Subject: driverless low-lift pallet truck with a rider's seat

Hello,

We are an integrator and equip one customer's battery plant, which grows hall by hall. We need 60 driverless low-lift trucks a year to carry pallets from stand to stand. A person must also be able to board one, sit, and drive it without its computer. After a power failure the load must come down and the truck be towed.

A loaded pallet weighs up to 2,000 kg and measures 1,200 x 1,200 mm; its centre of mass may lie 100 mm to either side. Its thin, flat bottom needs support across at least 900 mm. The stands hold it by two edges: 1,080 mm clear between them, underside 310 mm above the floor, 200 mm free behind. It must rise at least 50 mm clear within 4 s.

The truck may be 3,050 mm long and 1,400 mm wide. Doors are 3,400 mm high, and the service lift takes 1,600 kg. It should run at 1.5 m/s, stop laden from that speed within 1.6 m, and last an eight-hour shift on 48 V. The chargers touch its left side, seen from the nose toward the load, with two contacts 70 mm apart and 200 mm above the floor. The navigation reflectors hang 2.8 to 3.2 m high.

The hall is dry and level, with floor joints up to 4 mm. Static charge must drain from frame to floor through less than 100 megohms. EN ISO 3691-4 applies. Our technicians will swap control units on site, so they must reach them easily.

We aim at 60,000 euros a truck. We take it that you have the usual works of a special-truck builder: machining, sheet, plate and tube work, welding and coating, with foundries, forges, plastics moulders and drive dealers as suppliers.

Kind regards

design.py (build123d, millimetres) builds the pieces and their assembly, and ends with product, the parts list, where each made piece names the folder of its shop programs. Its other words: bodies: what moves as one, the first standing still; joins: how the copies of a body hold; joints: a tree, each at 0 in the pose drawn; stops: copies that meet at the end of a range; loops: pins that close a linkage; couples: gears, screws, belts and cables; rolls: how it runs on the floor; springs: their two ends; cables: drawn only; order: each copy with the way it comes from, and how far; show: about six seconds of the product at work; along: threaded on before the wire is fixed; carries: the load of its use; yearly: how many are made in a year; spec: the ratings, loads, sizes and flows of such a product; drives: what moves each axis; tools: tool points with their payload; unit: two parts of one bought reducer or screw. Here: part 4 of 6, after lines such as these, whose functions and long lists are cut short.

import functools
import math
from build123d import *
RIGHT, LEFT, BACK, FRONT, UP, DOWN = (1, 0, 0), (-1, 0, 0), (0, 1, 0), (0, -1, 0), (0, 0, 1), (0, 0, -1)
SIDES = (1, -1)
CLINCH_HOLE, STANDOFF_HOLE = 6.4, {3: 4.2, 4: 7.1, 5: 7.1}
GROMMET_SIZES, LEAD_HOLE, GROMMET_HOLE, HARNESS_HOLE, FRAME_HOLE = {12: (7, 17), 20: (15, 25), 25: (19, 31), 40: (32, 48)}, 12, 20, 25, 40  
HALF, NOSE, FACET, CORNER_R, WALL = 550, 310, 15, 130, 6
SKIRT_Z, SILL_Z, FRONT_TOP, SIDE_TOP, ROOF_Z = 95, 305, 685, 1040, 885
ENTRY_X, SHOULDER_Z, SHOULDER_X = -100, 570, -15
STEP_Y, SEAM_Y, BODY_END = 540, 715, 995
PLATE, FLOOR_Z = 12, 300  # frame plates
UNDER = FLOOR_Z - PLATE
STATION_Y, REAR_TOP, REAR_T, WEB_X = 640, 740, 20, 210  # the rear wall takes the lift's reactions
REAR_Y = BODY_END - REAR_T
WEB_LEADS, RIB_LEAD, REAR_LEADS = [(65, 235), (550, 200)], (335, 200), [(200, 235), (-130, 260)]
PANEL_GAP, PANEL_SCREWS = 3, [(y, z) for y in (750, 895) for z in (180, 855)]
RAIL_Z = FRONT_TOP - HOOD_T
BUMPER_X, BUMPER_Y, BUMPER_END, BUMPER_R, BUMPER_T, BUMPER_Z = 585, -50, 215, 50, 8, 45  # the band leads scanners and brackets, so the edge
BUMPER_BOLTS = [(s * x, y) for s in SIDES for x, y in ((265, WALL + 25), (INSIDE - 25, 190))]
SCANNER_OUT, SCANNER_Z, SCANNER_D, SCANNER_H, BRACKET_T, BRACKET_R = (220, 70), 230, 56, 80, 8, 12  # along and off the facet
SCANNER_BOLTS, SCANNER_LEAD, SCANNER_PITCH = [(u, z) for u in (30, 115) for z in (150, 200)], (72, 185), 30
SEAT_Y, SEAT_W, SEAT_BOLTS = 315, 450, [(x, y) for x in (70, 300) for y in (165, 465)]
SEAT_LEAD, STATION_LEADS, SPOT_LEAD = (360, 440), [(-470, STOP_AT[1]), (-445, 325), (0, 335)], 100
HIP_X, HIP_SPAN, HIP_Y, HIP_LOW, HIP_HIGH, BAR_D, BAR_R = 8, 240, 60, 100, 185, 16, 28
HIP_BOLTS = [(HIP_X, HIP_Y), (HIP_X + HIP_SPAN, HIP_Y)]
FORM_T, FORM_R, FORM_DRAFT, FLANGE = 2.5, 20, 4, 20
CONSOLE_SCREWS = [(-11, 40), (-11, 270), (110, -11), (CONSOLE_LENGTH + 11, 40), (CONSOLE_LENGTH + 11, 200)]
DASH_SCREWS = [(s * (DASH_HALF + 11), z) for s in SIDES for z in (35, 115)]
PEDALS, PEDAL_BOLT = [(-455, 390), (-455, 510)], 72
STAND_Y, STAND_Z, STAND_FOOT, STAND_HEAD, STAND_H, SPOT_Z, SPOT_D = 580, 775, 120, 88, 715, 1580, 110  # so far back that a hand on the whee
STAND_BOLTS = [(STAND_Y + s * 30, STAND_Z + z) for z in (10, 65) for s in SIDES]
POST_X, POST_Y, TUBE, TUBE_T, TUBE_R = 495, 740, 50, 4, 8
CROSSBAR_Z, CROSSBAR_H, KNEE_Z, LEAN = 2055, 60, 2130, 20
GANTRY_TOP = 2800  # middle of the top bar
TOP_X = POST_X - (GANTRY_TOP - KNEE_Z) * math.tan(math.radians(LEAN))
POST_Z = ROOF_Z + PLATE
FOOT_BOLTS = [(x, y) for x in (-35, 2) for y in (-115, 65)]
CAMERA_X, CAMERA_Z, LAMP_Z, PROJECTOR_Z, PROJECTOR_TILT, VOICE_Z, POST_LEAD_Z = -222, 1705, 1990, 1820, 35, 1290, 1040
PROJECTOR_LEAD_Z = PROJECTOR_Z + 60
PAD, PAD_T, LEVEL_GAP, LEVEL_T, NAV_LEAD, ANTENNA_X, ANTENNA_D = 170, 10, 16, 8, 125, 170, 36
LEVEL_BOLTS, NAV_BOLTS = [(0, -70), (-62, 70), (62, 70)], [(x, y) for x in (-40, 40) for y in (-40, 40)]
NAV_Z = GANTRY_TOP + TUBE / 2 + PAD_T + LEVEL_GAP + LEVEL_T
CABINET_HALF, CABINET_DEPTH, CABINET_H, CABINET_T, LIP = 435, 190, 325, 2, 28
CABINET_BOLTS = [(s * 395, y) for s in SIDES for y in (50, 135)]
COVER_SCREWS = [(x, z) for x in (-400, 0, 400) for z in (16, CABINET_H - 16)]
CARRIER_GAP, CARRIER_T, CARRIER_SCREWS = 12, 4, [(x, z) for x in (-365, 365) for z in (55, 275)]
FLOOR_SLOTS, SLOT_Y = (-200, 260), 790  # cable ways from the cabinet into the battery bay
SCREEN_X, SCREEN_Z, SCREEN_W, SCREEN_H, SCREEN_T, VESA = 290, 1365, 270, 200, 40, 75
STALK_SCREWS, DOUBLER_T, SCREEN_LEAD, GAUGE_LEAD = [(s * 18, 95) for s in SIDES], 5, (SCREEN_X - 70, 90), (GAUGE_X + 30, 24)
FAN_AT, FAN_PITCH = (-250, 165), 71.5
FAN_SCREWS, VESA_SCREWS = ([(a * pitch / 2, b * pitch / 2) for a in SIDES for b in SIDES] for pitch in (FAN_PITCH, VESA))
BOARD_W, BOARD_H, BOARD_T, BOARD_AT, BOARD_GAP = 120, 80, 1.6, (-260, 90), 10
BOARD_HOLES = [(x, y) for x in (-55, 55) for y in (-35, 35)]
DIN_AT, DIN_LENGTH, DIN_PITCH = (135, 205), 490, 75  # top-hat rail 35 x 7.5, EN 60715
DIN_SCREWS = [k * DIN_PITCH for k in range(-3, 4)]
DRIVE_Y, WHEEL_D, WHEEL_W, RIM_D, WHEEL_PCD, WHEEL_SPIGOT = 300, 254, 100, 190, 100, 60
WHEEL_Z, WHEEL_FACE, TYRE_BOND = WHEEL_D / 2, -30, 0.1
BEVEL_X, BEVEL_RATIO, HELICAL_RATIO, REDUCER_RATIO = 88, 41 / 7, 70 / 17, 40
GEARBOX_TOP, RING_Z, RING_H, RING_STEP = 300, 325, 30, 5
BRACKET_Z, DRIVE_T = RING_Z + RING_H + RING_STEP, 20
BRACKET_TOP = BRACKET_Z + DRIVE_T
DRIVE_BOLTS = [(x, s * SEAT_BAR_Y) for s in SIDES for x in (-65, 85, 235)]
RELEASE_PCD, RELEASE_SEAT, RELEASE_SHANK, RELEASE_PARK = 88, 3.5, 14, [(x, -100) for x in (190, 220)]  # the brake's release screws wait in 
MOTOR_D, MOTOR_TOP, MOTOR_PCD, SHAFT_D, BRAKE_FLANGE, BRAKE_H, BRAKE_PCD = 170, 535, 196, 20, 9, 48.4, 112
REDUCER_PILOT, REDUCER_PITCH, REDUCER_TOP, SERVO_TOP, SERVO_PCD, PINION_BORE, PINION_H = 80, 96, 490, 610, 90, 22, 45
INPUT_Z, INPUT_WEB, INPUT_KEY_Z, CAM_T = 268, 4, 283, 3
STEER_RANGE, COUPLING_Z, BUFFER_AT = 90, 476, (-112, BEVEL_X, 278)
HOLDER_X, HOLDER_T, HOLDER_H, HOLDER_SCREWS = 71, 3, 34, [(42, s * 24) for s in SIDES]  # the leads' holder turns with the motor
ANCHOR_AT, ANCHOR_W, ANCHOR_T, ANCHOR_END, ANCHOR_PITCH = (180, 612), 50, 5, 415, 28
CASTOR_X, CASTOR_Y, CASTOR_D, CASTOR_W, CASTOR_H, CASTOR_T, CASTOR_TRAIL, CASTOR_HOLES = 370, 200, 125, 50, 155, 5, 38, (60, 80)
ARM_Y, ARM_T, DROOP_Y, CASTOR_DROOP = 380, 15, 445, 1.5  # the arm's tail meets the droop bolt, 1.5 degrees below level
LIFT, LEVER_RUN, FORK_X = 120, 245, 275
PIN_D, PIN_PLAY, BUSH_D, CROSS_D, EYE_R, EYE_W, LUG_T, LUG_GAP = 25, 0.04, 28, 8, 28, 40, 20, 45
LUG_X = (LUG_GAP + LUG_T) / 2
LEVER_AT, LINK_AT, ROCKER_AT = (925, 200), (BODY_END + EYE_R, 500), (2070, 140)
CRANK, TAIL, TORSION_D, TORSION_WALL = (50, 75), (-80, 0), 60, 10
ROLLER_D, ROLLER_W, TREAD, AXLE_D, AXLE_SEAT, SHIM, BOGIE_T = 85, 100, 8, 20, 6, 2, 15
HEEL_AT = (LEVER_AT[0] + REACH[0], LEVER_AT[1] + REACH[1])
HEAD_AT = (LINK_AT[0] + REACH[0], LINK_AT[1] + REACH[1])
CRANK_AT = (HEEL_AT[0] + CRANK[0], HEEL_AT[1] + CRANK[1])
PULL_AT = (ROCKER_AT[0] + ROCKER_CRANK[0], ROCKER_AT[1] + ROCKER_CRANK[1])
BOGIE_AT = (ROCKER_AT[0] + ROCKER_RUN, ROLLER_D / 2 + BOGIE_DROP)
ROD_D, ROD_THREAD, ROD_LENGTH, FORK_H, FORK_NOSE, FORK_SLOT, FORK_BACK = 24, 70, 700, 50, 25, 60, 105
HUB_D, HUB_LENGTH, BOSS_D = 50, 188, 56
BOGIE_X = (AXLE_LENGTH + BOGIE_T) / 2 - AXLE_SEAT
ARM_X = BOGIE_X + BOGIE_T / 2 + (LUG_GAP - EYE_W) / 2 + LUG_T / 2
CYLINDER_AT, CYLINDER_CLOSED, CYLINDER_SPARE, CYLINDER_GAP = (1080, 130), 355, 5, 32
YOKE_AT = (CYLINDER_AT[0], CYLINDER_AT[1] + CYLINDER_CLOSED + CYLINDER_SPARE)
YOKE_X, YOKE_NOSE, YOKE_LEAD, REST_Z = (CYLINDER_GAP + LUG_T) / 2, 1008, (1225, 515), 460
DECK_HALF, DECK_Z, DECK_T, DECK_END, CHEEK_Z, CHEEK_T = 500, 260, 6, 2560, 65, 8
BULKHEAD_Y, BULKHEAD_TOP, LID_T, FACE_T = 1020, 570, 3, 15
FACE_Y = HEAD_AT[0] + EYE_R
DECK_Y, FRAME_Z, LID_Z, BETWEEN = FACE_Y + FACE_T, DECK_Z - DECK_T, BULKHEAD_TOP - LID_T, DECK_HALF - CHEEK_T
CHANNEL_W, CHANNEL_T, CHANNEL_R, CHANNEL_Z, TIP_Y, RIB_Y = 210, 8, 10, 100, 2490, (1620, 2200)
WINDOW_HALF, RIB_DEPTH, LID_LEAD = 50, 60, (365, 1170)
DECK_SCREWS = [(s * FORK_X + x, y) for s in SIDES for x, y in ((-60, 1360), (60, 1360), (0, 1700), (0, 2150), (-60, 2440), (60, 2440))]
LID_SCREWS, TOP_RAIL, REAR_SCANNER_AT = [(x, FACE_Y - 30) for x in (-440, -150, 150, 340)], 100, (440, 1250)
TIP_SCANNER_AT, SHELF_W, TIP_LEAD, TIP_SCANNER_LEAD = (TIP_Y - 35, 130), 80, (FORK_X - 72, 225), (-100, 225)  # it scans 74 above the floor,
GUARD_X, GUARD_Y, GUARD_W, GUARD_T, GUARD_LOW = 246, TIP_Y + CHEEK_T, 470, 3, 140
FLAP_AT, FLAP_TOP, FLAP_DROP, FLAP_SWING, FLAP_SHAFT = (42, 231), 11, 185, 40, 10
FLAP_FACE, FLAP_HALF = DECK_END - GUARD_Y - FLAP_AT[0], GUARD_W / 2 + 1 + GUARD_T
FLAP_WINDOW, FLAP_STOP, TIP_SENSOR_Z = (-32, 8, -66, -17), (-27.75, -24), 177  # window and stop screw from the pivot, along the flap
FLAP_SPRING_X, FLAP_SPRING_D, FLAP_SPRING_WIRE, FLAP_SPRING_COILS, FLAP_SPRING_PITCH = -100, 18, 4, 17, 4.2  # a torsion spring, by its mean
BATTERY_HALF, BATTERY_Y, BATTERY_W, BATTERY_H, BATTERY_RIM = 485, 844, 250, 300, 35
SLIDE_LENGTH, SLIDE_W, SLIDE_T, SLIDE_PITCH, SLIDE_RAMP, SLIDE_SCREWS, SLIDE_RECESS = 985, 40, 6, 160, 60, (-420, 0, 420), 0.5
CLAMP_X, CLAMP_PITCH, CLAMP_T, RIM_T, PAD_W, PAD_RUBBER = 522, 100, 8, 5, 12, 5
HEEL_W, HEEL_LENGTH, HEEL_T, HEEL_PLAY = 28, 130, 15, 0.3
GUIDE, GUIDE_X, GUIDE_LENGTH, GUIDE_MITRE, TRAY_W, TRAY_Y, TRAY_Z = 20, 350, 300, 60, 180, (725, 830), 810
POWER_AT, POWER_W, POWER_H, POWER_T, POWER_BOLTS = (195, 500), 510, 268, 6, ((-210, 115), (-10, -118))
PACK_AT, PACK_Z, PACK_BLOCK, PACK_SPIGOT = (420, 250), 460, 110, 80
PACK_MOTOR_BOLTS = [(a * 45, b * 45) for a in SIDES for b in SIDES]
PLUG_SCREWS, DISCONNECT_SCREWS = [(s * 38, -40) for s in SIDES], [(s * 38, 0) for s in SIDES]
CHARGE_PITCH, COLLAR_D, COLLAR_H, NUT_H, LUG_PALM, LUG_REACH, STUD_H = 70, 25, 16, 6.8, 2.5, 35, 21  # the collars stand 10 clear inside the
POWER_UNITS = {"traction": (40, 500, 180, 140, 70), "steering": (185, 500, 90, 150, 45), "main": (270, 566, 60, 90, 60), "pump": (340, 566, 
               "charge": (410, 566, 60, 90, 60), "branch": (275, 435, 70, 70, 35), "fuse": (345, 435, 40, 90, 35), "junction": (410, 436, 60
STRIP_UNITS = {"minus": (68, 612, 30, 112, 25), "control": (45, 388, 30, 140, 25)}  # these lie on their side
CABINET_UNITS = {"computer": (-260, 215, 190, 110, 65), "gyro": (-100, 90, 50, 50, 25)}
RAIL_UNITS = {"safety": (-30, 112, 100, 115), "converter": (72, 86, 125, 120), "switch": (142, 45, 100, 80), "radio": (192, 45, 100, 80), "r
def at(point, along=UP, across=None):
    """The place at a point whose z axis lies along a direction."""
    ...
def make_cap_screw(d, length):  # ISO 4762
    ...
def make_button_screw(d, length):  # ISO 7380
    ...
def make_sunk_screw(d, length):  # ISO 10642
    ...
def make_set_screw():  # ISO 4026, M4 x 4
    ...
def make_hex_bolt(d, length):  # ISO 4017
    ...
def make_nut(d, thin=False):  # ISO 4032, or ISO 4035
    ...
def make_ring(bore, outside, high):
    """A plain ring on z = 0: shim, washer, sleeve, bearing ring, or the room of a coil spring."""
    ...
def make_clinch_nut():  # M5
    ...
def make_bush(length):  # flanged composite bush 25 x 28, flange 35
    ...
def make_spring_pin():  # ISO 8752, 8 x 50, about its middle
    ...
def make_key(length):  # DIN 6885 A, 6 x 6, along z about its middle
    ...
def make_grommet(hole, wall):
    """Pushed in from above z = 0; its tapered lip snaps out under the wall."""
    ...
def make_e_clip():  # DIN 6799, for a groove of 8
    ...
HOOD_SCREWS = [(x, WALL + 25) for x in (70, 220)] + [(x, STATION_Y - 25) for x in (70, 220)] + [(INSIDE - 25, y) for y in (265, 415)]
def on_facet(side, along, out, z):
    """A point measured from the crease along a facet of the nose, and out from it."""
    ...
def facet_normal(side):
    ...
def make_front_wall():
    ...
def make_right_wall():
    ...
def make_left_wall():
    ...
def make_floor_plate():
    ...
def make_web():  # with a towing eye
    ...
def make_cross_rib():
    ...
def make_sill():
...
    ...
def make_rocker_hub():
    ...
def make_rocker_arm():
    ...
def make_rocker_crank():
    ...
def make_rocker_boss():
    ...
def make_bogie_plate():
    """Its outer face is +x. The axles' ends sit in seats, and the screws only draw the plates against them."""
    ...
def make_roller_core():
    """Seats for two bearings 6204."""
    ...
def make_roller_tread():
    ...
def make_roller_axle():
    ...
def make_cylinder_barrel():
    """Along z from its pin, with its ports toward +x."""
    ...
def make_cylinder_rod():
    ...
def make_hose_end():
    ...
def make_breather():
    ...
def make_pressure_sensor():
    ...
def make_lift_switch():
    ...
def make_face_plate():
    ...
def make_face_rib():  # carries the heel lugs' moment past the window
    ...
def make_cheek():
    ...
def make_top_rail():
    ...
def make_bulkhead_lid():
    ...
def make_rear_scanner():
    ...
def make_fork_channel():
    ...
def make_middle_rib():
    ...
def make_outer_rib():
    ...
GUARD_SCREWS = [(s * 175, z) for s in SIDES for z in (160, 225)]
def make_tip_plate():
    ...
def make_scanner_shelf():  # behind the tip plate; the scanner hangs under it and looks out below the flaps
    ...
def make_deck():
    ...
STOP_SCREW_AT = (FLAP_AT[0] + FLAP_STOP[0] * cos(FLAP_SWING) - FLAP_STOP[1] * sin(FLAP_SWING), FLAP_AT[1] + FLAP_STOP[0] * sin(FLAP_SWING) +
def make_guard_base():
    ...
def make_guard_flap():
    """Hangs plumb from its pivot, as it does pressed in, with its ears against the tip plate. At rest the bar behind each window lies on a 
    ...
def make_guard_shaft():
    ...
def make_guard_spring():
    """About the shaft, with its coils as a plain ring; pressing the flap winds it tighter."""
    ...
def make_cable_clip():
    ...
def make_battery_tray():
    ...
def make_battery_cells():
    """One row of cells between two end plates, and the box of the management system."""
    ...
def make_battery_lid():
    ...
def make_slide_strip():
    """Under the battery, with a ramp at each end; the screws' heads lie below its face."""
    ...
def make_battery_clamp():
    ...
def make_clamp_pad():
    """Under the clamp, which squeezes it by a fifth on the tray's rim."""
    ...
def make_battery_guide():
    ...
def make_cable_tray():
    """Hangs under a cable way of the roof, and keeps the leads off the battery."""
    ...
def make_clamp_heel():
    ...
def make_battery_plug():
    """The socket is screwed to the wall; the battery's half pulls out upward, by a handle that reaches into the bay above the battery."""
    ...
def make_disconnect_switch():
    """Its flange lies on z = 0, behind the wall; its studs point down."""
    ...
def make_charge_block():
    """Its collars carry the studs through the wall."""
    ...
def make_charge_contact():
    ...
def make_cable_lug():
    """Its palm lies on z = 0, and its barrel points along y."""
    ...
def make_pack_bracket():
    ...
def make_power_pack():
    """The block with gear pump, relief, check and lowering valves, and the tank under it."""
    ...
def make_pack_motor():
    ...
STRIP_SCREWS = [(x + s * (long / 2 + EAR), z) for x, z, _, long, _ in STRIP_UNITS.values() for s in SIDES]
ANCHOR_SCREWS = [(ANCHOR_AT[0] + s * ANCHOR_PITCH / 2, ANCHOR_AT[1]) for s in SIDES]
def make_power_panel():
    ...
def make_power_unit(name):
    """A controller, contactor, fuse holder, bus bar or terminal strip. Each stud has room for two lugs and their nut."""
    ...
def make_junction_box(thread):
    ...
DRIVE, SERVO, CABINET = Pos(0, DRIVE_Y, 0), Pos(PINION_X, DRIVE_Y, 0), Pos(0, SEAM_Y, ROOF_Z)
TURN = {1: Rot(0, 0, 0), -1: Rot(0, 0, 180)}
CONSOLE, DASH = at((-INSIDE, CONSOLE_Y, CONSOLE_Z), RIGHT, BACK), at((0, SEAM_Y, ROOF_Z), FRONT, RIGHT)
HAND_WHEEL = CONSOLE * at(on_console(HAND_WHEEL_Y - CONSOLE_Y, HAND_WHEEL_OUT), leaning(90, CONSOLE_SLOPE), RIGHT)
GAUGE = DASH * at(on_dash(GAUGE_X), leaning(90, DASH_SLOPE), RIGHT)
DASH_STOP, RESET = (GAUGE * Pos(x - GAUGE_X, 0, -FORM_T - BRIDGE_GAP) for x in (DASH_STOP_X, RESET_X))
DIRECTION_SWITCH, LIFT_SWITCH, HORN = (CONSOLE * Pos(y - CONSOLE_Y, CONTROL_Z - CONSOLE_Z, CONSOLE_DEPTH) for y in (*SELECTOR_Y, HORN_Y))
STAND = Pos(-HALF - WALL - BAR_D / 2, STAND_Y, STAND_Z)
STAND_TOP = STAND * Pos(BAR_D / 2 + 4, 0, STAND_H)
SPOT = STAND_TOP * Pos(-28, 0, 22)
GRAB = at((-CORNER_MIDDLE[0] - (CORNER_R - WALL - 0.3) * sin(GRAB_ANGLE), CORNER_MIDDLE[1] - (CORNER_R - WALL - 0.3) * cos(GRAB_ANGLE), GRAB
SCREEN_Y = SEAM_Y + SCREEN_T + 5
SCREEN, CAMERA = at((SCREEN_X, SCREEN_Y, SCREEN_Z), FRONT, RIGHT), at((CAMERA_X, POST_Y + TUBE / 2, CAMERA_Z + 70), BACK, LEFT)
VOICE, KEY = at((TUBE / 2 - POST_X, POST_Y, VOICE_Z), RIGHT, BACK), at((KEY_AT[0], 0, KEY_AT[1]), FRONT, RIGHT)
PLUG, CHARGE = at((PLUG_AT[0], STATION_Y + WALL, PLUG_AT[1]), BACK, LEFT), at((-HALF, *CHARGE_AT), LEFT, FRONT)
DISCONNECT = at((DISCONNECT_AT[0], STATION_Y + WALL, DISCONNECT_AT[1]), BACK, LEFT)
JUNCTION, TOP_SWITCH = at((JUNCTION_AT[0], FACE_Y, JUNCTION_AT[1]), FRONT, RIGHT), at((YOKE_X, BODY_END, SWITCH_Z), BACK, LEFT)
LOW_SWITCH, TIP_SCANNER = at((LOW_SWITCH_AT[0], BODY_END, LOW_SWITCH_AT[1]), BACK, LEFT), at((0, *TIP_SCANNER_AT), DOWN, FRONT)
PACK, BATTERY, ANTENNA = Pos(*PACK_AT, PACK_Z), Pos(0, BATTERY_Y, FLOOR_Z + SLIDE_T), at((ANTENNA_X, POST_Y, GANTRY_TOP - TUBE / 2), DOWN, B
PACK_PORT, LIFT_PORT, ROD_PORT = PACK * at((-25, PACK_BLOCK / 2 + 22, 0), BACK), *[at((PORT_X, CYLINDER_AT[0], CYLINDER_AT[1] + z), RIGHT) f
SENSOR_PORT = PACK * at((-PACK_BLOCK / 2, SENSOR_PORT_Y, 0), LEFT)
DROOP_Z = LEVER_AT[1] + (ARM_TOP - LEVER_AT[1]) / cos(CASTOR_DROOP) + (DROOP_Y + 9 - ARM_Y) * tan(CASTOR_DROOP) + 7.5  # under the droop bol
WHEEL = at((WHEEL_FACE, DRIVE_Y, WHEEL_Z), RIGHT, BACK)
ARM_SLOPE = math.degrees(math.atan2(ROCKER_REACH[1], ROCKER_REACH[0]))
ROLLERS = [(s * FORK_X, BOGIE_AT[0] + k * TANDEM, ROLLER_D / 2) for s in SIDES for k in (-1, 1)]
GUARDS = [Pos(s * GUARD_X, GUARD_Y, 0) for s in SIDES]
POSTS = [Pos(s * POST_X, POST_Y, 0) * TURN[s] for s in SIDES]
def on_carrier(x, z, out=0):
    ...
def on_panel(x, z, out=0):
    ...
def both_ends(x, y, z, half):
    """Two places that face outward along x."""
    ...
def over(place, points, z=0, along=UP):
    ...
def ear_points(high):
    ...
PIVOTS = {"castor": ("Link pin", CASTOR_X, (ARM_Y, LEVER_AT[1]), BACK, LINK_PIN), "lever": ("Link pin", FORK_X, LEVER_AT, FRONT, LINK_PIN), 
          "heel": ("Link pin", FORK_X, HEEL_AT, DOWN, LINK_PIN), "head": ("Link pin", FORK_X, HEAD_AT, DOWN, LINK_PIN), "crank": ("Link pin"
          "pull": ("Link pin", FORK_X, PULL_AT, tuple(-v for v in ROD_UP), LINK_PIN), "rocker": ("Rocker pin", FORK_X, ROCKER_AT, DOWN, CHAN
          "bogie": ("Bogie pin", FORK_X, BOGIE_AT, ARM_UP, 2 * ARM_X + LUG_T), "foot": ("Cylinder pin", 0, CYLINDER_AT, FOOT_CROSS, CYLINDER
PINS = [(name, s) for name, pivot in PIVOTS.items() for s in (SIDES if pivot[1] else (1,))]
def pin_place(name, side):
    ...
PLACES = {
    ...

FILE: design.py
    "Rocker crank": [Pos(s * FORK_X, *ROCKER_AT) for s in SIDES],
    "Rocker arm": [Pos(s * (FORK_X + k * ARM_X), *ROCKER_AT) * Rot(ARM_SLOPE, 0, 0) for s in SIDES for k in SIDES],
    "Rocker boss": [Pos(s * (FORK_X + k * (CHANNEL_W + LUG_T) / 2), *ROCKER_AT) for s in SIDES for k in SIDES],
    "Bogie plate": [Pos(s * FORK_X + k * BOGIE_X, *BOGIE_AT) * TURN[k] for s in SIDES for k in SIDES],
    "Roller core": [at(roller, RIGHT) for roller in ROLLERS],
    "Roller bearing outer ring": [place for roller in ROLLERS for place in both_ends(*roller, ROLLER_W / 2 - 14)],
    "Roller shim": [place for roller in ROLLERS for place in both_ends(*roller, ROLLER_W / 2)],
    "Lever bush": [place for s in SIDES for point in (LEVER_AT, HEEL_AT, CRANK_AT) for place in both_ends(s * FORK_X, *point, EYE_W / 2)],
    "Link bush": [place for s in SIDES for point in (LINK_AT, HEAD_AT) for place in both_ends(s * FORK_X, *point, EYE_W / 2)],
    "Rocker bush": [place for s in SIDES for point, half in ((ROCKER_AT, HUB_LENGTH / 2), (PULL_AT, EYE_W / 2)) for place in both_ends(s * FORK_X, *point, half)],
    "Castor bush": [place for s in SIDES for place in both_ends(s * CASTOR_X, ARM_Y, LEVER_AT[1], EYE_W / 2)],
    "Bogie bush": [place for s in SIDES for place in both_ends(s * FORK_X, *BOGIE_AT, BOGIE_X + BOGIE_T / 2)],
    **{kind: [pin_place(*pin) for pin in PINS if PIVOTS[pin[0]][0] == kind] for kind in ("Link pin", "Rocker pin", "Bogie pin", "Cylinder pin")},
    "Spring pin": [pin_place(name, s) * at((0, 0, (PIVOTS[name][4] - LUG_T) / 2), BACK) for name, s in PINS],
    "Cheek": [Pos(s * (DECK_HALF - CHEEK_T / 2), DECK_Y, 0) for s in SIDES],
    "Fork channel": [Pos(s * FORK_X, DECK_Y, 0) for s in SIDES],
    "Middle rib": [Pos(0, y, 0) for y in RIB_Y],
    "Outer rib": [Pos(s * (BETWEEN + FORK_X + CHANNEL_W / 2) / 2, y, 0) for s in SIDES for y in RIB_Y],
    "Heel lug": [Pos(s * (FORK_X + k * LUG_X), *HEEL_AT) for s in SIDES for k in SIDES],
    "Face rib": [Pos(s * (FORK_X + k * (WINDOW_HALF + FACE_T / 2)), FACE_Y, 0) for s in SIDES for k in SIDES],
    "Yoke": [Pos(s * YOKE_X, *YOKE_AT) for s in SIDES],
    "Cable clip": [Pos(s * TIP_LEAD[0], y, FRAME_Z - CHANNEL_T) for s in SIDES for y in (1500, 1850, 2250)],
    "Guard base": GUARDS,
    "Guard shaft": [guard * at((0, *FLAP_AT), RIGHT) for guard in GUARDS],
    "Guard clip": [guard * place for guard in GUARDS for place in both_ends(0, *FLAP_AT, FLAP_HALF + 0.525)],
    "Guard flap": [guard * Pos(0, *FLAP_AT) * Rot(FLAP_SWING, 0, 0) for guard in GUARDS],
    "Guard spring": [guard * Pos(FLAP_SPRING_X, *FLAP_AT) for guard in GUARDS],

    "Guard nut": [guard * place for guard in GUARDS for place in (*[at((x, GUARD_T, z), BACK) for x, z in GUARD_SCREWS], *[at((s * (GUARD_W / 2 - GUARD_T), *STOP_SCREW_AT), (-s, 0, 0)) for s in SIDES])],
    "Tip sensor": [guard * at((GUARD_W / 2, FLAP_AT[0], TIP_SENSOR_Z), LEFT) for guard in GUARDS],
    "Tip sensor nut": [guard * at((GUARD_W / 2 - GUARD_T, FLAP_AT[0], TIP_SENSOR_Z), LEFT) for guard in GUARDS],
    "Slide strip": [Pos(0, BATTERY_Y + s * SLIDE_PITCH / 2, FLOOR_Z) for s in SIDES],
    "Clamp heel": [Pos(s * CLAMP_X, BATTERY_Y, FLOOR_Z) for s in SIDES],
    "Battery clamp": [Pos(s * CLAMP_X, BATTERY_Y, FLOOR_Z + HEEL_T) * TURN[s] for s in SIDES],
    "Battery guide": [Pos(s * GUIDE_X, BATTERY_Y - (BATTERY_W + GUIDE) / 2 - 1, FLOOR_Z) for s in SIDES],
    "Cable tray": [Pos(x, TRAY_Y[0], TRAY_Z) for x in FLOOR_SLOTS],
    "Charge contact": [CHARGE * Pos(s * CHARGE_PITCH / 2, 0, 12) for s in SIDES],
    "Contact nut": [CHARGE * at((s * CHARGE_PITCH / 2, 0, -COLLAR_H - z), DOWN) for z in (0, NUT_H + LUG_PALM) for s in SIDES],
    "Cable lug": [CHARGE * at((s * CHARGE_PITCH / 2, 0, -COLLAR_H - NUT_H), DOWN, LEFT) for s in SIDES],
    "Contactor": [on_panel(*POWER_UNITS[name][:2]) for name in ("main", "pump", "charge")],
}
PLACES["Rod lock nut"] = [fork * at((0, FORK_BACK, 0), BACK) for fork in PLACES["Rod fork"]]
for piece, like in {"Wheel bearing cone": "Wheel bearing cup", "Bevel bearing cone": "Bevel bearing cup", "Motor bearing inner ring": "Motor bearing outer ring", "Castor fork": "Castor plate",
                    "Spring seat": "Castor spring", "Roller tread": "Roller core", "Roller axle": "Roller core", "Roller bearing inner ring": "Roller bearing outer ring",
                    "Clamp pad": "Battery clamp"}.items():
    PLACES[piece] = PLACES[like]

# Grommets: hole, wall, and each copy's place with the piece that it sits in
GROMMETS = {
    "Wall grommet": (GROMMET_HOLE, WALL, [*[(at(on_facet(s, SCANNER_LEAD[0], 0, SCANNER_LEAD[1]), facet_normal(s)), "Front wall-1") for s in SIDES],
                                          *[(at((x, STATION_Y, z), FRONT), "Station wall-1") for x, z in STATION_LEADS]]),
    "Frame grommet": (FRAME_HOLE, PLATE, [*[(place, f"Web-{k + 1}") for lead in WEB_LEADS for k, place in enumerate(both_ends(0, *lead, WEB_X + PLATE / 2))],
                                          (at((RIB_LEAD[0], STATION_Y, RIB_LEAD[1]), FRONT), "Cross rib-1")]),
    "Rear grommet": (FRAME_HOLE, REAR_T, [(at((x, BODY_END, z), BACK), "Rear wall-1") for x, z in REAR_LEADS]),
    "Cabinet grommet": (HARNESS_HOLE, CABINET_T, [(CABINET * at((*SCREEN_LEAD, CABINET_H)), "Cabinet shell-1"), (CABINET * at((GAUGE_LEAD[0], 0, GAUGE_LEAD[1]), FRONT), "Cabinet shell-1"),
                                                  *[(CABINET * place, f"Cabinet end-{k + 1}") for lead in CABINET_END_LEADS for k, place in enumerate(both_ends(0, *lead, CABINET_HALF))]]),
    "Gantry grommet": (HARNESS_HOLE, TUBE_T, [*[(post * at((-TUBE / 2, 0, POST_LEAD_Z), LEFT), f"Post-{k + 1}") for k, post in enumerate(POSTS)], (at((NAV_LEAD, POST_Y, GANTRY_TOP + TUBE / 2)), "Top bar-1")]),
    "Projector grommet": (LEAD_HOLE, TUBE_T, [(post * at((TUBE / 2, 0, PROJECTOR_LEAD_Z), RIGHT), f"Post-{k + 1}") for k, post in enumerate(POSTS)]),
    "Lid grommet": (GROMMET_HOLE, LID_T, [(at((*LID_LEAD, BULKHEAD_TOP)), "Bulkhead lid-1")]),
    "Rib grommet": (GROMMET_HOLE, CHEEK_T, [(at((TIP_SCANNER_LEAD[0], y, TIP_SCANNER_LEAD[1]), FRONT), f"Middle rib-{k + 1}") for k, y in enumerate(RIB_Y)]),
    "Guard grommet": (GROMMET_HOLE, GUARD_T, [(guard * at((0, GUARD_T, TIP_SENSOR_Z), BACK), f"Guard base-{k + 1}") for k, guard in enumerate(GUARDS)]),
}
PLACES.update({name: [place for place, _ in seats] for name, (_, _, seats) in GROMMETS.items()})

# Screws: standard, thread, length, places
CAP, BUTTON, FLAT, HEX = "ISO4762", "ISO7380", "ISO10642", "ISO4017"
SCREWS = {
    "Panel screw": (FLAT, 6, 16, [place for y, z in PANEL_SCREWS for place in both_ends(0, y, z, HALF)]),
    "Bumper bolt": (HEX, 10, 20, over(Pos(), BUMPER_BOLTS, SKIRT_Z - BUMPER_T, DOWN)),
    "Scanner bracket screw": (BUTTON, 6, 14, [at(on_facet(s, u, BRACKET_T, z), facet_normal(s)) for s in SIDES for u, z in SCANNER_BOLTS]),
    "Scanner screw": (BUTTON, 5, 16, [at(on_facet(s, SCANNER_OUT[0] + k * SCANNER_PITCH / 2, SCANNER_OUT[1], SCANNER_Z + BRACKET_T)) for s in SIDES for k in SIDES]),
    "Hood screw": (BUTTON, 6, 12, over(Pos(), HOOD_SCREWS, FRONT_TOP)),
    "Seat screw": (CAP, 8, 16, over(Pos(), SEAT_BOLTS, RAIL_Z, DOWN)),
    "Hip rail screw": (CAP, 8, 25, over(Pos(), HIP_BOLTS, RAIL_Z - WALL, DOWN)),
    "Console screw": (BUTTON, 5, 8, over(CONSOLE, CONSOLE_SCREWS, FORM_T)),
    "Hand wheel screw": (BUTTON, 5, 16, over(HAND_WHEEL, HAND_WHEEL_SCREWS, 5)),
    "Dash screw": (BUTTON, 5, 8, over(DASH, DASH_SCREWS, FORM_T)),
    "Gauge screw": (BUTTON, 4, 10, over(GAUGE, [(s * 28, 0) for s in SIDES], -FORM_T, DOWN)),
    "Pedal screw": (BUTTON, 6, 12, [place for pedal in PLACES["Pedal"] for place in over(pedal, [(s * PEDAL_BOLT, 0) for s in SIDES], 4)]),
    "Stand screw": (BUTTON, 6, 12, [at((-HALF - WALL, *bolt), LEFT) for bolt in STAND_BOLTS]),
    "Spot screw": (HEX, 8, 16, over(SPOT, [(0, 0)], -4, DOWN)),
    "Gantry bolt": (CAP, 10, 25, [at((s * (POST_X + x), POST_Y + y, POST_Z)) for s in SIDES for x, y in FOOT_BOLTS]),
    "Levelling bolt": (HEX, 8, 45, over(Pos(0, POST_Y, 0), LEVEL_BOLTS, GANTRY_TOP + TUBE / 2, DOWN)),
    "Navigation screw": (CAP, 6, 16, over(Pos(0, POST_Y, 0), NAV_BOLTS, NAV_Z - LEVEL_T, DOWN)),
    "Gantry screw": (BUTTON, 4, 8, [*[place for lamp in PLACES["Signal lamp"] for place in over(lamp, ear_points(44), 3)], *over(CAMERA, ear_points(70), 3), *over(VOICE, ear_points(90), 3),
                                    *over(ANTENNA, ear_points(ANTENNA_D), 3),
                                    *[bracket * at((3, 0, s * 15), RIGHT) for bracket in PLACES["Projector bracket"] for s in SIDES]]),
    "Projector screw": (BUTTON, 6, 12, [bracket * at((55, -24, 0), FRONT) for bracket in PLACES["Projector bracket"]]),
    "Cabinet bolt": (BUTTON, 8, 12, over(CABINET, CABINET_BOLTS, CABINET_T)),
    "Cover screw": (BUTTON, 5, 8, [CABINET * at((x, CABINET_DEPTH + CABINET_T, z), BACK) for x, z in COVER_SCREWS]),
    "Fan screw": (BUTTON, 4, 10, [CABINET * at((FAN_AT[0] + x, CABINET_DEPTH + CABINET_T, FAN_AT[1] + z), BACK) for x, z in FAN_SCREWS]),
    "Carrier screw": (BUTTON, 5, 12, [on_carrier(*screw) for screw in CARRIER_SCREWS]),
    "Module screw": (BUTTON, 4, 8, [*[on_carrier(*screw, 3) for screw in ear_screws(CABINET_UNITS)], *[on_carrier(DIN_AT[0] + x, DIN_AT[1], 1) for x in DIN_SCREWS]]),
    "Board screw": (BUTTON, 3, 6, over(on_carrier(*BOARD_AT), BOARD_HOLES, BOARD_GAP - CARRIER_T + BOARD_T)),
    "Stalk screw": (BUTTON, 5, 12, over(CABINET * Pos(SCREEN_X, 0, 0), STALK_SCREWS, CABINET_H + 5)),
    "Screen screw": (BUTTON, 4, 12, over(SCREEN, VESA_SCREWS, -5, DOWN)),
    "Wheel bolt": (HEX, 12, 25, over(WHEEL, WHEEL_BOLTS, -12, DOWN)),
    "Motor screw": (CAP, 8, 20, over(DRIVE, MOTOR_BOLTS, GEARBOX_TOP + 12)),
    "Input screw": (FLAT, 6, 16, over(DRIVE, [(0, 0)], INPUT_Z, DOWN)),
    "Brake screw": (CAP, 6, 70, over(DRIVE, BRAKE_BOLTS, BRAKE_TOP)),
    "Brake release screw": (CAP, 5, 35, over(DRIVE, RELEASE_PARK, BRACKET_TOP)),
    "Holder screw": (BUTTON, 4, 10, over(DRIVE, HOLDER_SCREWS, BRAKE_TOP + HOLDER_T)),
    "Anchor screw": (BUTTON, 5, 10, [on_panel(*screw, ANCHOR_T) for screw in ANCHOR_SCREWS]),
    "Encoder screw": (BUTTON, 4, 8, over(DRIVE, ENCODER_SCREWS, BRAKE_TOP + 2)),
    "Outer ring bolt": (CAP, 10, 35, over(DRIVE, OUTER_BOLTS, RING_Z + RING_H - 11)),
    "Inner ring bolt": (CAP, 10, 35, over(DRIVE, INNER_BOLTS, BRACKET_TOP)),
    "Cam screw": (FLAT, 4, 10, over(DRIVE, CAM_SCREWS, RING_Z + RING_H + CAM_T)),
    "Reducer screw": (CAP, 8, 25, over(SERVO, REDUCER_BOLTS, BRACKET_TOP + 12)),
    "Servo screw": (CAP, 6, 20, over(SERVO, SERVO_BOLTS, REDUCER_TOP + 10)),
    "Pinion screw": (CAP, 8, 20, over(SERVO, [(0, 0)], RING_Z - 3, DOWN)),
    "Drive bolt": (CAP, 12, 40, over(DRIVE, DRIVE_BOLTS, BRACKET_TOP)),
    "Castor bolt": (HEX, 8, 20, [place for plate in PLACES["Castor plate"] for place in over(plate, CASTOR_BOLTS, -CASTOR_T, DOWN)]),
    "Droop bolt": (HEX, 12, 110, [at((s * CASTOR_X, DROOP_Y, DROOP_Z), DOWN) for s in SIDES]),
    "Axle screw": (FLAT, 10, 25, [place for roller in ROLLERS for place in both_ends(*roller, BOGIE_X + BOGIE_T / 2)]),
    "Deck screw": (FLAT, 6, 14, over(Pos(), DECK_SCREWS, DECK_Z)),
    "Lid screw": (BUTTON, 6, 12, over(Pos(), LID_SCREWS, BULKHEAD_TOP)),
    "Rear scanner screw": (BUTTON, 5, 12, over(Pos(*REAR_SCANNER_AT, LID_Z), [(s * SCANNER_PITCH / 2, 0) for s in SIDES], 0, DOWN)),
    "Junction screw": (BUTTON, 4, 12, over(JUNCTION, ear_points(POWER_UNITS["junction"][3]), 5)),
    "Top switch screw": (BUTTON, 4, 10, over(TOP_SWITCH, [(s * 20, 0) for s in SIDES], 3)),
    "Low switch screw": (BUTTON, 4, 10, over(LOW_SWITCH, [(s * 20, 0) for s in SIDES], 3)),
    "Tip scanner screw": (BUTTON, 5, 16, over(TIP_SCANNER, [(s * SCANNER_PITCH / 2, 0) for s in SIDES], -BRACKET_T, DOWN)),
    "Guard screw": (CAP, 5, 16, [guard * at((x, -CHEEK_T, z), FRONT) for guard in GUARDS for x, z in GUARD_SCREWS]),
    "Guard stop screw": (CAP, 5, 8, [guard * place for guard in GUARDS for place in both_ends(0, *STOP_SCREW_AT, GUARD_W / 2)]),
    "Clamp bolt": (CAP, 8, 35, [at((s * CLAMP_X, BATTERY_Y + k * CLAMP_PITCH / 2, FLOOR_Z + HEEL_T + CLAMP_T)) for s in SIDES for k in SIDES]),
    "Slide screw": (FLAT, 6, 16, [place for slide in PLACES["Slide strip"] for place in over(slide, [(x, 0) for x in SLIDE_SCREWS], SLIDE_T - SLIDE_RECESS)]),
    "Plug screw": (BUTTON, 5, 10, over(PLUG, PLUG_SCREWS, 4)),
    "Disconnect screw": (BUTTON, 5, 16, over(DISCONNECT, DISCONNECT_SCREWS, -WALL, DOWN)),
    "Charge screw": (BUTTON, 6, 20, over(CHARGE, [(0, s * 45) for s in SIDES], 14)),
    "Pack motor screw": (CAP, 6, 20, over(PACK, PACK_MOTOR_BOLTS, 37.5)),
    "Pack bolt": (CAP, 10, 20, [PACK * at((s * 30, -PACK_BLOCK / 2 - 10 - WALL, 0), FRONT) for s in SIDES]),
    "Pack foot screw": (CAP, 8, 16, [at((PACK_AT[0] + s * 35, PACK_AT[1] - 100, FLOOR_Z + WALL)) for s in SIDES]),
    "Power panel bolt": (CAP, 6, 12, over(on_panel(*POWER_AT), POWER_BOLTS)),
    "Power unit screw": (BUTTON, 5, 10, [on_panel(*screw, 5) for screw in ear_screws(POWER_UNITS) + STRIP_SCREWS]),
}
PLACES.update({name: screw[3] for name, screw in SCREWS.items()})


def placed(name, piece):
    return [place * piece for place in PLACES[name]]


def grommets(name):
    return placed(name, make_grommet(*GROMMETS[name][:2]))


def screws(name):
    standard, thread, length, _ = SCREWS[name]
    return placed(name, {CAP: make_cap_screw, BUTTON: make_button_screw, FLAT: make_sunk_screw, HEX: make_hex_bolt}[standard](thread, length))


if __name__ == "__main__":
    assembly = Compound(children=[
        Pos(0, 0, UNDER) * make_floor_plate(),  # Floor plate-1
        Pos() * make_front_wall(),  # Front wall-1
        Pos() * make_right_wall(),  # Right wall-1
        Pos() * make_left_wall(),  # Left wall-1
        Pos(0, STATION_Y, 0) * make_cross_rib(),  # Cross rib-1
        Pos(0, STATION_Y, 0) * make_station_wall(),  # Station wall-1
        Pos(0, REAR_Y, 0) * make_rear_wall(),  # Rear wall-1
        Pos() * make_roof(),  # Roof-1
        *placed("Web", make_web()),  # Web
        *placed("Sill", make_sill()),  # Sill
        *placed("Panel rail", make_panel_rail()),  # Panel rail
        *placed("Hood rail", make_hood_rail()),  # Hood rail
        *placed("Stop guard", make_stop_guard()),  # Stop guard
        *placed("Drive seat", make_drive_seat()),  # Drive seat
        *placed("Steering stop", make_steering_stop()),  # Steering stop
        *placed("Bumper tab", make_bumper_tab()),  # Bumper tab
        *placed("Hanger lug", make_hanger_lug()),  # Hanger lug
        *placed("Link lug", make_link_lug()),  # Link lug
        *placed("Cylinder lug", make_cylinder_lug()),  # Cylinder lug
        *placed("Crane boss", make_crane_boss()),  # Crane boss
        *placed("Spring guide", make_spring_guide()),  # Spring guide
        *placed("Droop boss", make_droop_boss()),  # Droop boss
        *placed("Battery guide", make_battery_guide()),  # Battery guide
        *placed("Cable tray", make_cable_tray()),  # Cable tray
        GRAB * make_grab_handle(),  # Grab handle-1
        HAND_WHEEL * Pos(0, 0, -FORM_T) * make_wheel_bracket(),  # Wheel bracket-1
        DASH_STOP * make_button_bracket(),  # Button bracket-1
        Pos(HALF - WALL / 2, SEAM_Y, 0) * make_right_panel(),  # Right panel-1
        Pos(WALL / 2 - HALF, SEAM_Y, 0) * make_left_panel(),  # Left panel-1
        Pos(0, 0, SKIRT_Z - BUMPER_T) * make_bumper_plate(),  # Bumper plate-1
        Pos(0, 0, BUMPER_Z) * make_bumper_band(),  # Bumper band-1
        Pos(0, 0, BUMPER_Z) * make_safety_edge(),  # Safety edge-1
        Pos(NOSE, 0, 0) * Rot(0, 0, FACET) * make_right_scanner_bracket(),  # Right scanner bracket-1
        Pos(-NOSE, 0, 0) * Rot(0, 0, -FACET) * make_left_scanner_bracket(),  # Left scanner bracket-1
        *placed("Safety scanner", make_safety_scanner()),  # Safety scanner
        *placed("Emergency stop button", make_stop_button()),  # Emergency stop button
        *placed("Emergency stop nut", make_ring(22, 29, 6)),  # Emergency stop nut
        KEY * make_key_switch(),  # Key switch-1
        KEY * Pos(0, 0, -WALL - 6) * make_ring(22, 29, 6),  # Key switch nut-1
        Pos() * make_seat_hood(),  # Seat hood-1
        Pos(ENTRY_X, DRIVE_Y, FLOOR_Z) * make_gear_guard(),  # Gear guard-1
        Pos(HIP_X, HIP_Y, RAIL_Z - WALL) * make_rail_doubler(),  # Rail doubler-1
        Pos(0, 0, FLOOR_Z) * make_floor_mat(),  # Floor mat-1
        Pos(0, SEAT_Y, FRONT_TOP) * make_seat_cushion(),  # Seat cushion-1
        Pos(0, SEAT_Y, FRONT_TOP) * make_seat_back(),  # Seat back-1
        Pos(HIP_X, HIP_Y, FRONT_TOP) * make_hip_rail(),  # Hip rail-1
        CONSOLE * make_console(),  # Console-1
        *placed("Hand wheel sleeve", make_ring(5.3, 10, FORM_T)),  # Hand wheel sleeve
        HAND_WHEEL * make_hand_wheel_sensor(),  # Hand wheel sensor-1
        HAND_WHEEL * make_hand_wheel(),  # Hand wheel-1
        DIRECTION_SWITCH * make_selector_switch(),  # Direction switch-1
        LIFT_SWITCH * make_selector_switch(),  # Lift switch-1
        *placed("Push button", make_push_button()),  # Push button
        *placed("Control nut", make_ring(22, 29, 6)),  # Control nut
        DASH * make_dash(),  # Dash-1
        GAUGE * make_battery_gauge(),  # Battery gauge-1
        *placed("Pedal", make_pedal()),  # Pedal
        Pos(-HALF - WALL / 2, STAND_Y, STAND_Z) * make_stand_foot(),  # Stand foot-1
        STAND * make_lamp_stand(),  # Lamp stand-1
        STAND_TOP * make_stand_head(),  # Stand head-1
        SPOT * make_spot_lamp(),  # Spot lamp-1
        SPOT * Pos(0, 0, SPOT_Z - STAND_Z - STAND_H - 22) * Rot(110, 0, 0) * Pos(0, 0, 24) * make_spot_lens(),  # Spot lens-1
        *placed("Post foot", make_post_foot()),  # Post foot
        *placed("Post", make_post()),  # Post
        *placed("Post gusset", make_post_gusset()),  # Post gusset
        *placed("Strut", make_strut()),  # Strut
        at((-CROSSBAR_LENGTH / 2, POST_Y, CROSSBAR_Z), RIGHT, BACK) * make_crossbar(),  # Crossbar-1
        Pos(TOP_X, POST_Y, GANTRY_TOP) * Rot(0, -90, 0) * make_top_bar(),  # Top bar-1
        Pos(CAMERA_X, POST_Y, CAMERA_Z) * make_camera_post(),  # Camera post-1
        Pos(CAMERA_X, POST_Y, CAMERA_Z) * make_tube_plug(),  # Tube plug-1
        Pos(0, POST_Y, GANTRY_TOP + TUBE / 2) * make_scanner_pad(),  # Scanner pad-1
        Pos(0, POST_Y, NAV_Z - LEVEL_T) * make_levelling_plate(),  # Levelling plate-1
        *placed("Levelling nut", make_nut(8)),  # Levelling nut
        Pos(0, POST_Y, NAV_Z) * make_navigation_scanner(),  # Navigation scanner-1
        CAMERA * make_camera(),  # Camera-1
        *placed("Signal lamp", make_signal_lamp()),  # Signal lamp
        *placed("Projector bracket", make_projector_bracket()),  # Projector bracket
        *placed("Line projector", make_line_projector()),  # Line projector
        VOICE * make_voice_unit(),  # Voice unit-1
        ANTENNA * make_antenna(),  # Antenna-1
        CABINET * make_cabinet_shell(),  # Cabinet shell-1
        *placed("Cabinet end", make_cabinet_end()),  # Cabinet end
        CABINET * Pos(SCREEN_X, 0, CABINET_H - CABINET_T - DOUBLER_T) * make_stalk_doubler(),  # Stalk doubler-1
        CABINET * Pos(0, CABINET_DEPTH, 0) * make_cabinet_cover(),  # Cabinet cover-1
        *placed("Clinch nut", make_clinch_nut()),  # Clinch nut
        *placed("Carrier standoff", make_ring(5, STANDOFF_HOLE[5], CARRIER_GAP)),  # Carrier standoff
        CABINET * at((FAN_AT[0], CABINET_DEPTH, FAN_AT[1]), FRONT, RIGHT) * make_fan(),  # Fan-1
        CABINET * Pos(0, CARRIER_GAP, 0) * make_carrier_panel(),  # Carrier panel-1
        *placed("Board standoff", make_ring(3, STANDOFF_HOLE[3], BOARD_GAP)),  # Board standoff
        on_carrier(*BOARD_AT, BOARD_GAP - CARRIER_T) * make_io_board(),  # IO board-1
        on_carrier(*CABINET_UNITS["computer"][:2]) * make_computer(),  # Computer-1
        on_carrier(*CABINET_UNITS["gyro"][:2]) * make_inertial_sensor(),  # Inertial sensor-1
        on_carrier(*DIN_AT) * make_din_rail(),  # DIN rail-1
        on_carrier(RAIL_UNITS["safety"][0], DIN_AT[1]) * make_rail_unit("safety"),  # Safety controller-1
        on_carrier(RAIL_UNITS["converter"][0], DIN_AT[1]) * make_rail_unit("converter"),  # DC converter-1
        on_carrier(RAIL_UNITS["switch"][0], DIN_AT[1]) * make_rail_unit("switch"),  # Network switch-1
        on_carrier(RAIL_UNITS["radio"][0], DIN_AT[1]) * make_rail_unit("radio"),  # Radio client-1
        on_carrier(RAIL_UNITS["relay"][0], DIN_AT[1]) * make_rail_unit("relay"),  # Hold relay-1
        on_carrier(RAIL_UNITS["terminals"][0], DIN_AT[1]) * make_rail_unit("terminals"),  # Terminal blocks-1
        on_carrier(RAIL_UNITS["stop"][0], DIN_AT[1]) * make_rail_unit("stop"),  # Safety relay-1
        Pos(SCREEN_X, SCREEN_Y, ROOF_Z + CABINET_H) * make_screen_stalk(),  # Screen stalk-1
        SCREEN * make_screen(),  # Screen-1
        SCREEN * make_screen_glass(),  # Screen glass-1
        WHEEL * make_wheel_hub(),  # Wheel hub-1
        at((0, DRIVE_Y, WHEEL_Z), RIGHT) * make_drive_tyre(),  # Drive tyre-1
        DRIVE * make_gearbox_housing(),  # Gearbox housing-1
        DRIVE * make_wheel_shaft(),  # Wheel shaft-1
        at((-12, DRIVE_Y, WHEEL_Z), RIGHT) * make_ring(50, 72, 10),  # Wheel shaft seal-1
        *placed("Wheel bearing cup", make_taper_ring(40, 80, 19.75, True)),  # Wheel bearing cup
        *placed("Wheel bearing cone", make_taper_ring(40, 80, 19.75, False)),  # Wheel bearing cone

        DRIVE * Pos(BEVEL_X, 0, 0) * make_bevel_shaft(),  # Bevel shaft-1
        *placed("Bevel bearing cup", make_taper_ring(25, 47, 15, True)),  # Bevel bearing cup
        *placed("Bevel bearing cone", make_taper_ring(25, 47, 15, False)),  # Bevel bearing cone
        DRIVE * make_input_pinion(),  # Input pinion-1
        DRIVE * make_motor_case(),  # Traction motor case-1
        DRIVE * make_motor_stator(),  # Traction motor stator-1
        DRIVE * make_motor_rotor(),  # Traction motor rotor-1
        *placed("Motor bearing outer ring", make_ring(29.2, 47, 14)),  # Motor bearing outer ring
        *placed("Motor bearing inner ring", make_ring(20, 28.6, 14)),  # Motor bearing inner ring
        *placed("Motor key", make_key(18)),  # Motor key
        DRIVE * Pos(0, 0, MOTOR_TOP) * make_brake_flange(),  # Brake flange-1
        DRIVE * Pos(0, 0, BRAKE_Z) * make_brake_body(),  # Brake body-1
        DRIVE * Pos(0, 0, BRAKE_Z) * make_brake_disc(),  # Brake disc-1
        DRIVE * Pos(0, 0, BRAKE_TOP) * make_lead_holder(),  # Lead holder-1
        Pos(ANCHOR_AT[0], STATION_Y - POWER_T, ANCHOR_AT[1]) * make_lead_anchor(),  # Lead anchor-1
        DRIVE * Pos(0, 0, BRAKE_TOP) * make_encoder_case(),  # Traction encoder-1
        DRIVE * Pos(0, 0, BRAKE_TOP) * make_encoder_hub(),  # Traction encoder hub-1
        *placed("Set screw", make_set_screw()),  # Set screw
        DRIVE * Pos(0, 0, RING_Z) * make_slewing_outer_ring(),  # Slewing outer ring-1
        DRIVE * Pos(0, 0, RING_Z) * make_slewing_inner_ring(),  # Slewing inner ring-1
        DRIVE * Pos(0, 0, RING_Z + RING_H) * make_steering_cam(),  # Steering cam-1
        *placed("Steering switch", make_safety_switch()),  # Steering switch
        *placed("Switch nut", make_nut(12, thin=True)),  # Switch nut
        *placed("Steering buffer", make_buffer()),  # Steering buffer
        DRIVE * Pos(0, 0, BRACKET_Z) * make_drive_bracket(),  # Drive bracket-1
        SERVO * Pos(0, 0, RING_Z) * make_steering_pinion(),  # Steering pinion-1
        SERVO * Pos(PINION_BORE / 2 - 0.5, 0, RING_Z + 22) * make_key(32),  # Pinion key-1
        SERVO * Pos(0, 0, RING_Z - 3) * make_pinion_washer(),  # Pinion washer-1
        SERVO * make_reducer_housing(),  # Reducer housing-1
        SERVO * make_reducer_output(),  # Reducer output-1
        SERVO * make_reducer_input(),  # Reducer input-1
        SERVO * make_servo_case(),  # Steering motor case-1
        SERVO * Pos(9, 0, COUPLING_Z) * make_key(18),  # Servo key-1
        SERVO * make_servo_rotor(),  # Steering motor rotor-1
        SERVO * Pos(0, 0, SERVO_TOP) * make_servo_encoder(),  # Steering encoder-1
        *placed("Castor plate", make_castor_plate()),  # Castor plate
        *placed("Castor fork", make_castor_fork()),  # Castor fork
        *placed("Castor wheel", make_castor_wheel()),  # Castor wheel
        *placed("Castor shim", make_castor_shim()),  # Castor shim
        *placed("Castor arm", make_castor_arm()),  # Castor arm
        *placed("Castor eye", make_castor_eye()),  # Castor eye
        *placed("Spring seat", make_spring_seat()),  # Spring seat
        *placed("Castor spring", make_castor_spring()),  # Castor spring
        *placed("Droop nut", make_nut(12)),  # Droop nut
        *placed("Lever", make_lever()),  # Lever
        at((EYE_W / 2 - FORK_X, LEVER_AT[0] + TAIL[0], LEVER_AT[1] + TAIL[1]), RIGHT) * make_torsion_tube(),  # Torsion tube-1
        *placed("Upper link", make_upper_link()),  # Upper link
        *placed("Rod fork", make_rod_fork()),  # Rod fork
        *placed("Pull rod", make_pull_rod()),  # Pull rod
        *placed("Rod lock nut", make_nut(24, thin=True)),  # Rod lock nut
        *placed("Rocker hub", make_rocker_hub()),  # Rocker hub
        *placed("Rocker crank", make_rocker_crank()),  # Rocker crank
        *placed("Rocker arm", make_rocker_arm()),  # Rocker arm
        *placed("Bogie plate", make_bogie_plate()),  # Bogie plate
        *placed("Roller core", make_roller_core()),  # Roller core
        *placed("Roller tread", make_roller_tread()),  # Roller tread
        *placed("Roller axle", make_roller_axle()),  # Roller axle
        *placed("Roller bearing outer ring", make_ring(29.2, 47, 14)),  # Roller bearing outer ring
        *placed("Roller bearing inner ring", make_ring(20, 28.6, 14)),  # Roller bearing inner ring
        *placed("Roller shim", make_ring(AXLE_D, 28, SHIM)),  # Roller shim
        *placed("Lever bush", make_bush(21.5)),  # Lever bush
        *placed("Link bush", make_bush(21.5)),  # Link bush
        *placed("Rocker bush", make_bush(21.5)),  # Rocker bush
        *placed("Castor bush", make_bush(21.5)),  # Castor bush
        *placed("Bogie bush", make_bush(16.5)),  # Bogie bush
        *placed("Link pin", make_link_pin()),  # Link pin
        *placed("Rocker pin", make_rocker_pin()),  # Rocker pin
        *placed("Bogie pin", make_bogie_pin()),  # Bogie pin
        *placed("Cylinder pin", make_cylinder_pin()),  # Cylinder pin
        *placed("Spring pin", make_spring_pin()),  # Spring pin
        Pos(0, *CYLINDER_AT) * make_cylinder_barrel(),  # Cylinder barrel-1
        Pos(0, CYLINDER_AT[0], CYLINDER_AT[1] + CYLINDER_SPARE) * make_cylinder_rod(),  # Cylinder rod-1
        LIFT_PORT * make_hose_end(),  # Cylinder hose end-1
        ROD_PORT * make_breather(),  # Breather-1
        TOP_SWITCH * make_lift_switch(),  # Top switch-1
        LOW_SWITCH * make_lift_switch(),  # Low switch-1
        Pos(0, FACE_Y, 0) * make_face_plate(),  # Face plate-1
        *placed("Cheek", make_cheek()),  # Cheek
        *placed("Fork channel", make_fork_channel()),  # Fork channel
        *placed("Rocker boss", make_rocker_boss()),  # Rocker boss
        *placed("Middle rib", make_middle_rib()),  # Middle rib
        *placed("Outer rib", make_outer_rib()),  # Outer rib
        Pos(0, TIP_Y, 0) * make_tip_plate(),  # Tip plate-1
        Pos(0, *TIP_SCANNER_AT) * make_scanner_shelf(),  # Scanner shelf-1
        TIP_SCANNER * make_safety_scanner(),  # Tip scanner-1
        *placed("Heel lug", make_heel_lug()),  # Heel lug
        *placed("Face rib", make_face_rib()),  # Face rib
        *placed("Yoke", make_yoke()),  # Yoke
        Pos(0, YOKE_NOSE, REST_Z) * make_switch_flag(),  # Switch flag-1
        Pos(0, FACE_Y, LID_Z - PLATE) * make_top_rail(),  # Top rail-1
        Pos(0, DECK_Y, LID_Z) * make_bulkhead_lid(),  # Bulkhead lid-1
        Pos(0, DECK_Y, FRAME_Z) * make_deck(),  # Deck-1
        Pos(*REAR_SCANNER_AT, BULKHEAD_TOP) * make_rear_scanner(),  # Rear scanner-1
        JUNCTION * make_junction_box(4),  # Platform junction box-1
        *placed("Cable clip", make_cable_clip()),  # Cable clip
        *placed("Guard base", make_guard_base()),  # Guard base
        *placed("Guard flap", make_guard_flap()),  # Guard flap
        *placed("Guard shaft", make_guard_shaft()),  # Guard shaft
        *placed("Guard clip", make_e_clip()),  # Guard clip
        *placed("Guard spring", make_guard_spring()),  # Guard spring
        *placed("Guard nut", make_clinch_nut()),  # Guard nut
        *placed("Tip sensor", make_safety_switch()),  # Tip sensor
        *placed("Tip sensor nut", make_nut(12, thin=True)),  # Tip sensor nut
        *placed("Slide strip", make_slide_strip()),  # Slide strip
        BATTERY * make_battery_tray(),  # Battery tray-1
        BATTERY * make_battery_cells(),  # Battery cells-1
        BATTERY * make_battery_lid(),  # Battery lid-1
        *placed("Clamp heel", make_clamp_heel()),  # Clamp heel
        *placed("Battery clamp", make_battery_clamp()),  # Battery clamp
        *placed("Clamp pad", make_clamp_pad()),  # Clamp pad
        PLUG * make_battery_plug(),  # Battery plug-1
        CHARGE * make_charge_block(),  # Charge block-1
        *placed("Charge contact", make_charge_contact()),  # Charge contact
        *placed("Contact nut", make_nut(8)),  # Contact nut
        *placed("Cable lug", make_cable_lug()),  # Cable lug
        Pos(*PACK_AT, FLOOR_Z) * make_pack_bracket(),  # Pack bracket-1
        PACK * make_power_pack(),  # Power pack-1
        PACK_PORT * make_hose_end(),  # Pack hose end-1
        SENSOR_PORT * make_pressure_sensor(),  # Pressure sensor-1
        PACK * make_pack_motor(),  # Power pack motor-1
        on_panel(*POWER_AT, -POWER_T) * make_power_panel(),  # Power panel-1
        on_panel(*POWER_UNITS["traction"][:2]) * make_power_unit("traction"),  # Traction controller-1
        on_panel(*POWER_UNITS["steering"][:2]) * make_power_unit("steering"),  # Steering controller-1
        *placed("Contactor", make_power_unit("main")),  # Contactor
        DISCONNECT * make_disconnect_switch(),  # Disconnect switch-1
        on_panel(*POWER_UNITS["branch"][:2]) * make_power_unit("branch"),  # Branch fuses-1
        on_panel(*POWER_UNITS["fuse"][:2]) * make_power_unit("fuse"),  # Main fuse-1
        on_panel(*STRIP_UNITS["minus"][:2]) * Rot(0, 0, -90) * make_power_unit("minus"),  # Negative bus bar-1
        on_panel(*STRIP_UNITS["control"][:2]) * Rot(0, 0, -90) * make_power_unit("control"),  # Control terminals-1
        on_panel(*POWER_UNITS["junction"][:2]) * make_junction_box(5),  # Nose junction box-1
        *grommets("Wall grommet"),  # Wall grommet
        *grommets("Frame grommet"),  # Frame grommet
        *grommets("Rear grommet"),  # Rear grommet
        *grommets("Cabinet grommet"),  # Cabinet grommet
        *grommets("Gantry grommet"),  # Gantry grommet
        *grommets("Projector grommet"),  # Projector grommet
        *grommets("Lid grommet"),  # Lid grommet
        *grommets("Rib grommet"),  # Rib grommet
        *grommets("Guard grommet"),  # Guard grommet
        *screws("Panel screw"),  # Panel screw
        *screws("Bumper bolt"),  # Bumper bolt
        *screws("Scanner bracket screw"),  # Scanner bracket screw
        *screws("Scanner screw"),  # Scanner screw
        *screws("Hood screw"),  # Hood screw
        *screws("Seat screw"),  # Seat screw
        *screws("Hip rail screw"),  # Hip rail screw
        *screws("Console screw"),  # Console screw
        *screws("Hand wheel screw"),  # Hand wheel screw
        *screws("Dash screw"),  # Dash screw
        *screws("Gauge screw"),  # Gauge screw
        *screws("Pedal screw"),  # Pedal screw
        *screws("Stand screw"),  # Stand screw
        *screws("Spot screw"),  # Spot screw
        *screws("Gantry bolt"),  # Gantry bolt
        *screws("Levelling bolt"),  # Levelling bolt
        *screws("Navigation screw"),  # Navigation screw
        *screws("Gantry screw"),  # Gantry screw
        *screws("Projector screw"),  # Projector screw
        *screws("Cabinet bolt"),  # Cabinet bolt
        *screws("Cover screw"),  # Cover screw
        *screws("Fan screw"),  # Fan screw
        *screws("Carrier screw"),  # Carrier screw
        *screws("Module screw"),  # Module screw
        *screws("Board screw"),  # Board screw
        *screws("Stalk screw"),  # Stalk screw
        *screws("Screen screw"),  # Screen screw
        *screws("Wheel bolt"),  # Wheel bolt
        *screws("Motor screw"),  # Motor screw
        *screws("Input screw"),  # Input screw
        *screws("Brake screw"),  # Brake screw
        *screws("Brake release screw"),  # Brake release screw
        *screws("Holder screw"),  # Holder screw
        *screws("Anchor screw"),  # Anchor screw
        *screws("Encoder screw"),  # Encoder screw
        *screws("Outer ring bolt"),  # Outer ring bolt
        *screws("Inner ring bolt"),  # Inner ring bolt
        *screws("Cam screw"),  # Cam screw
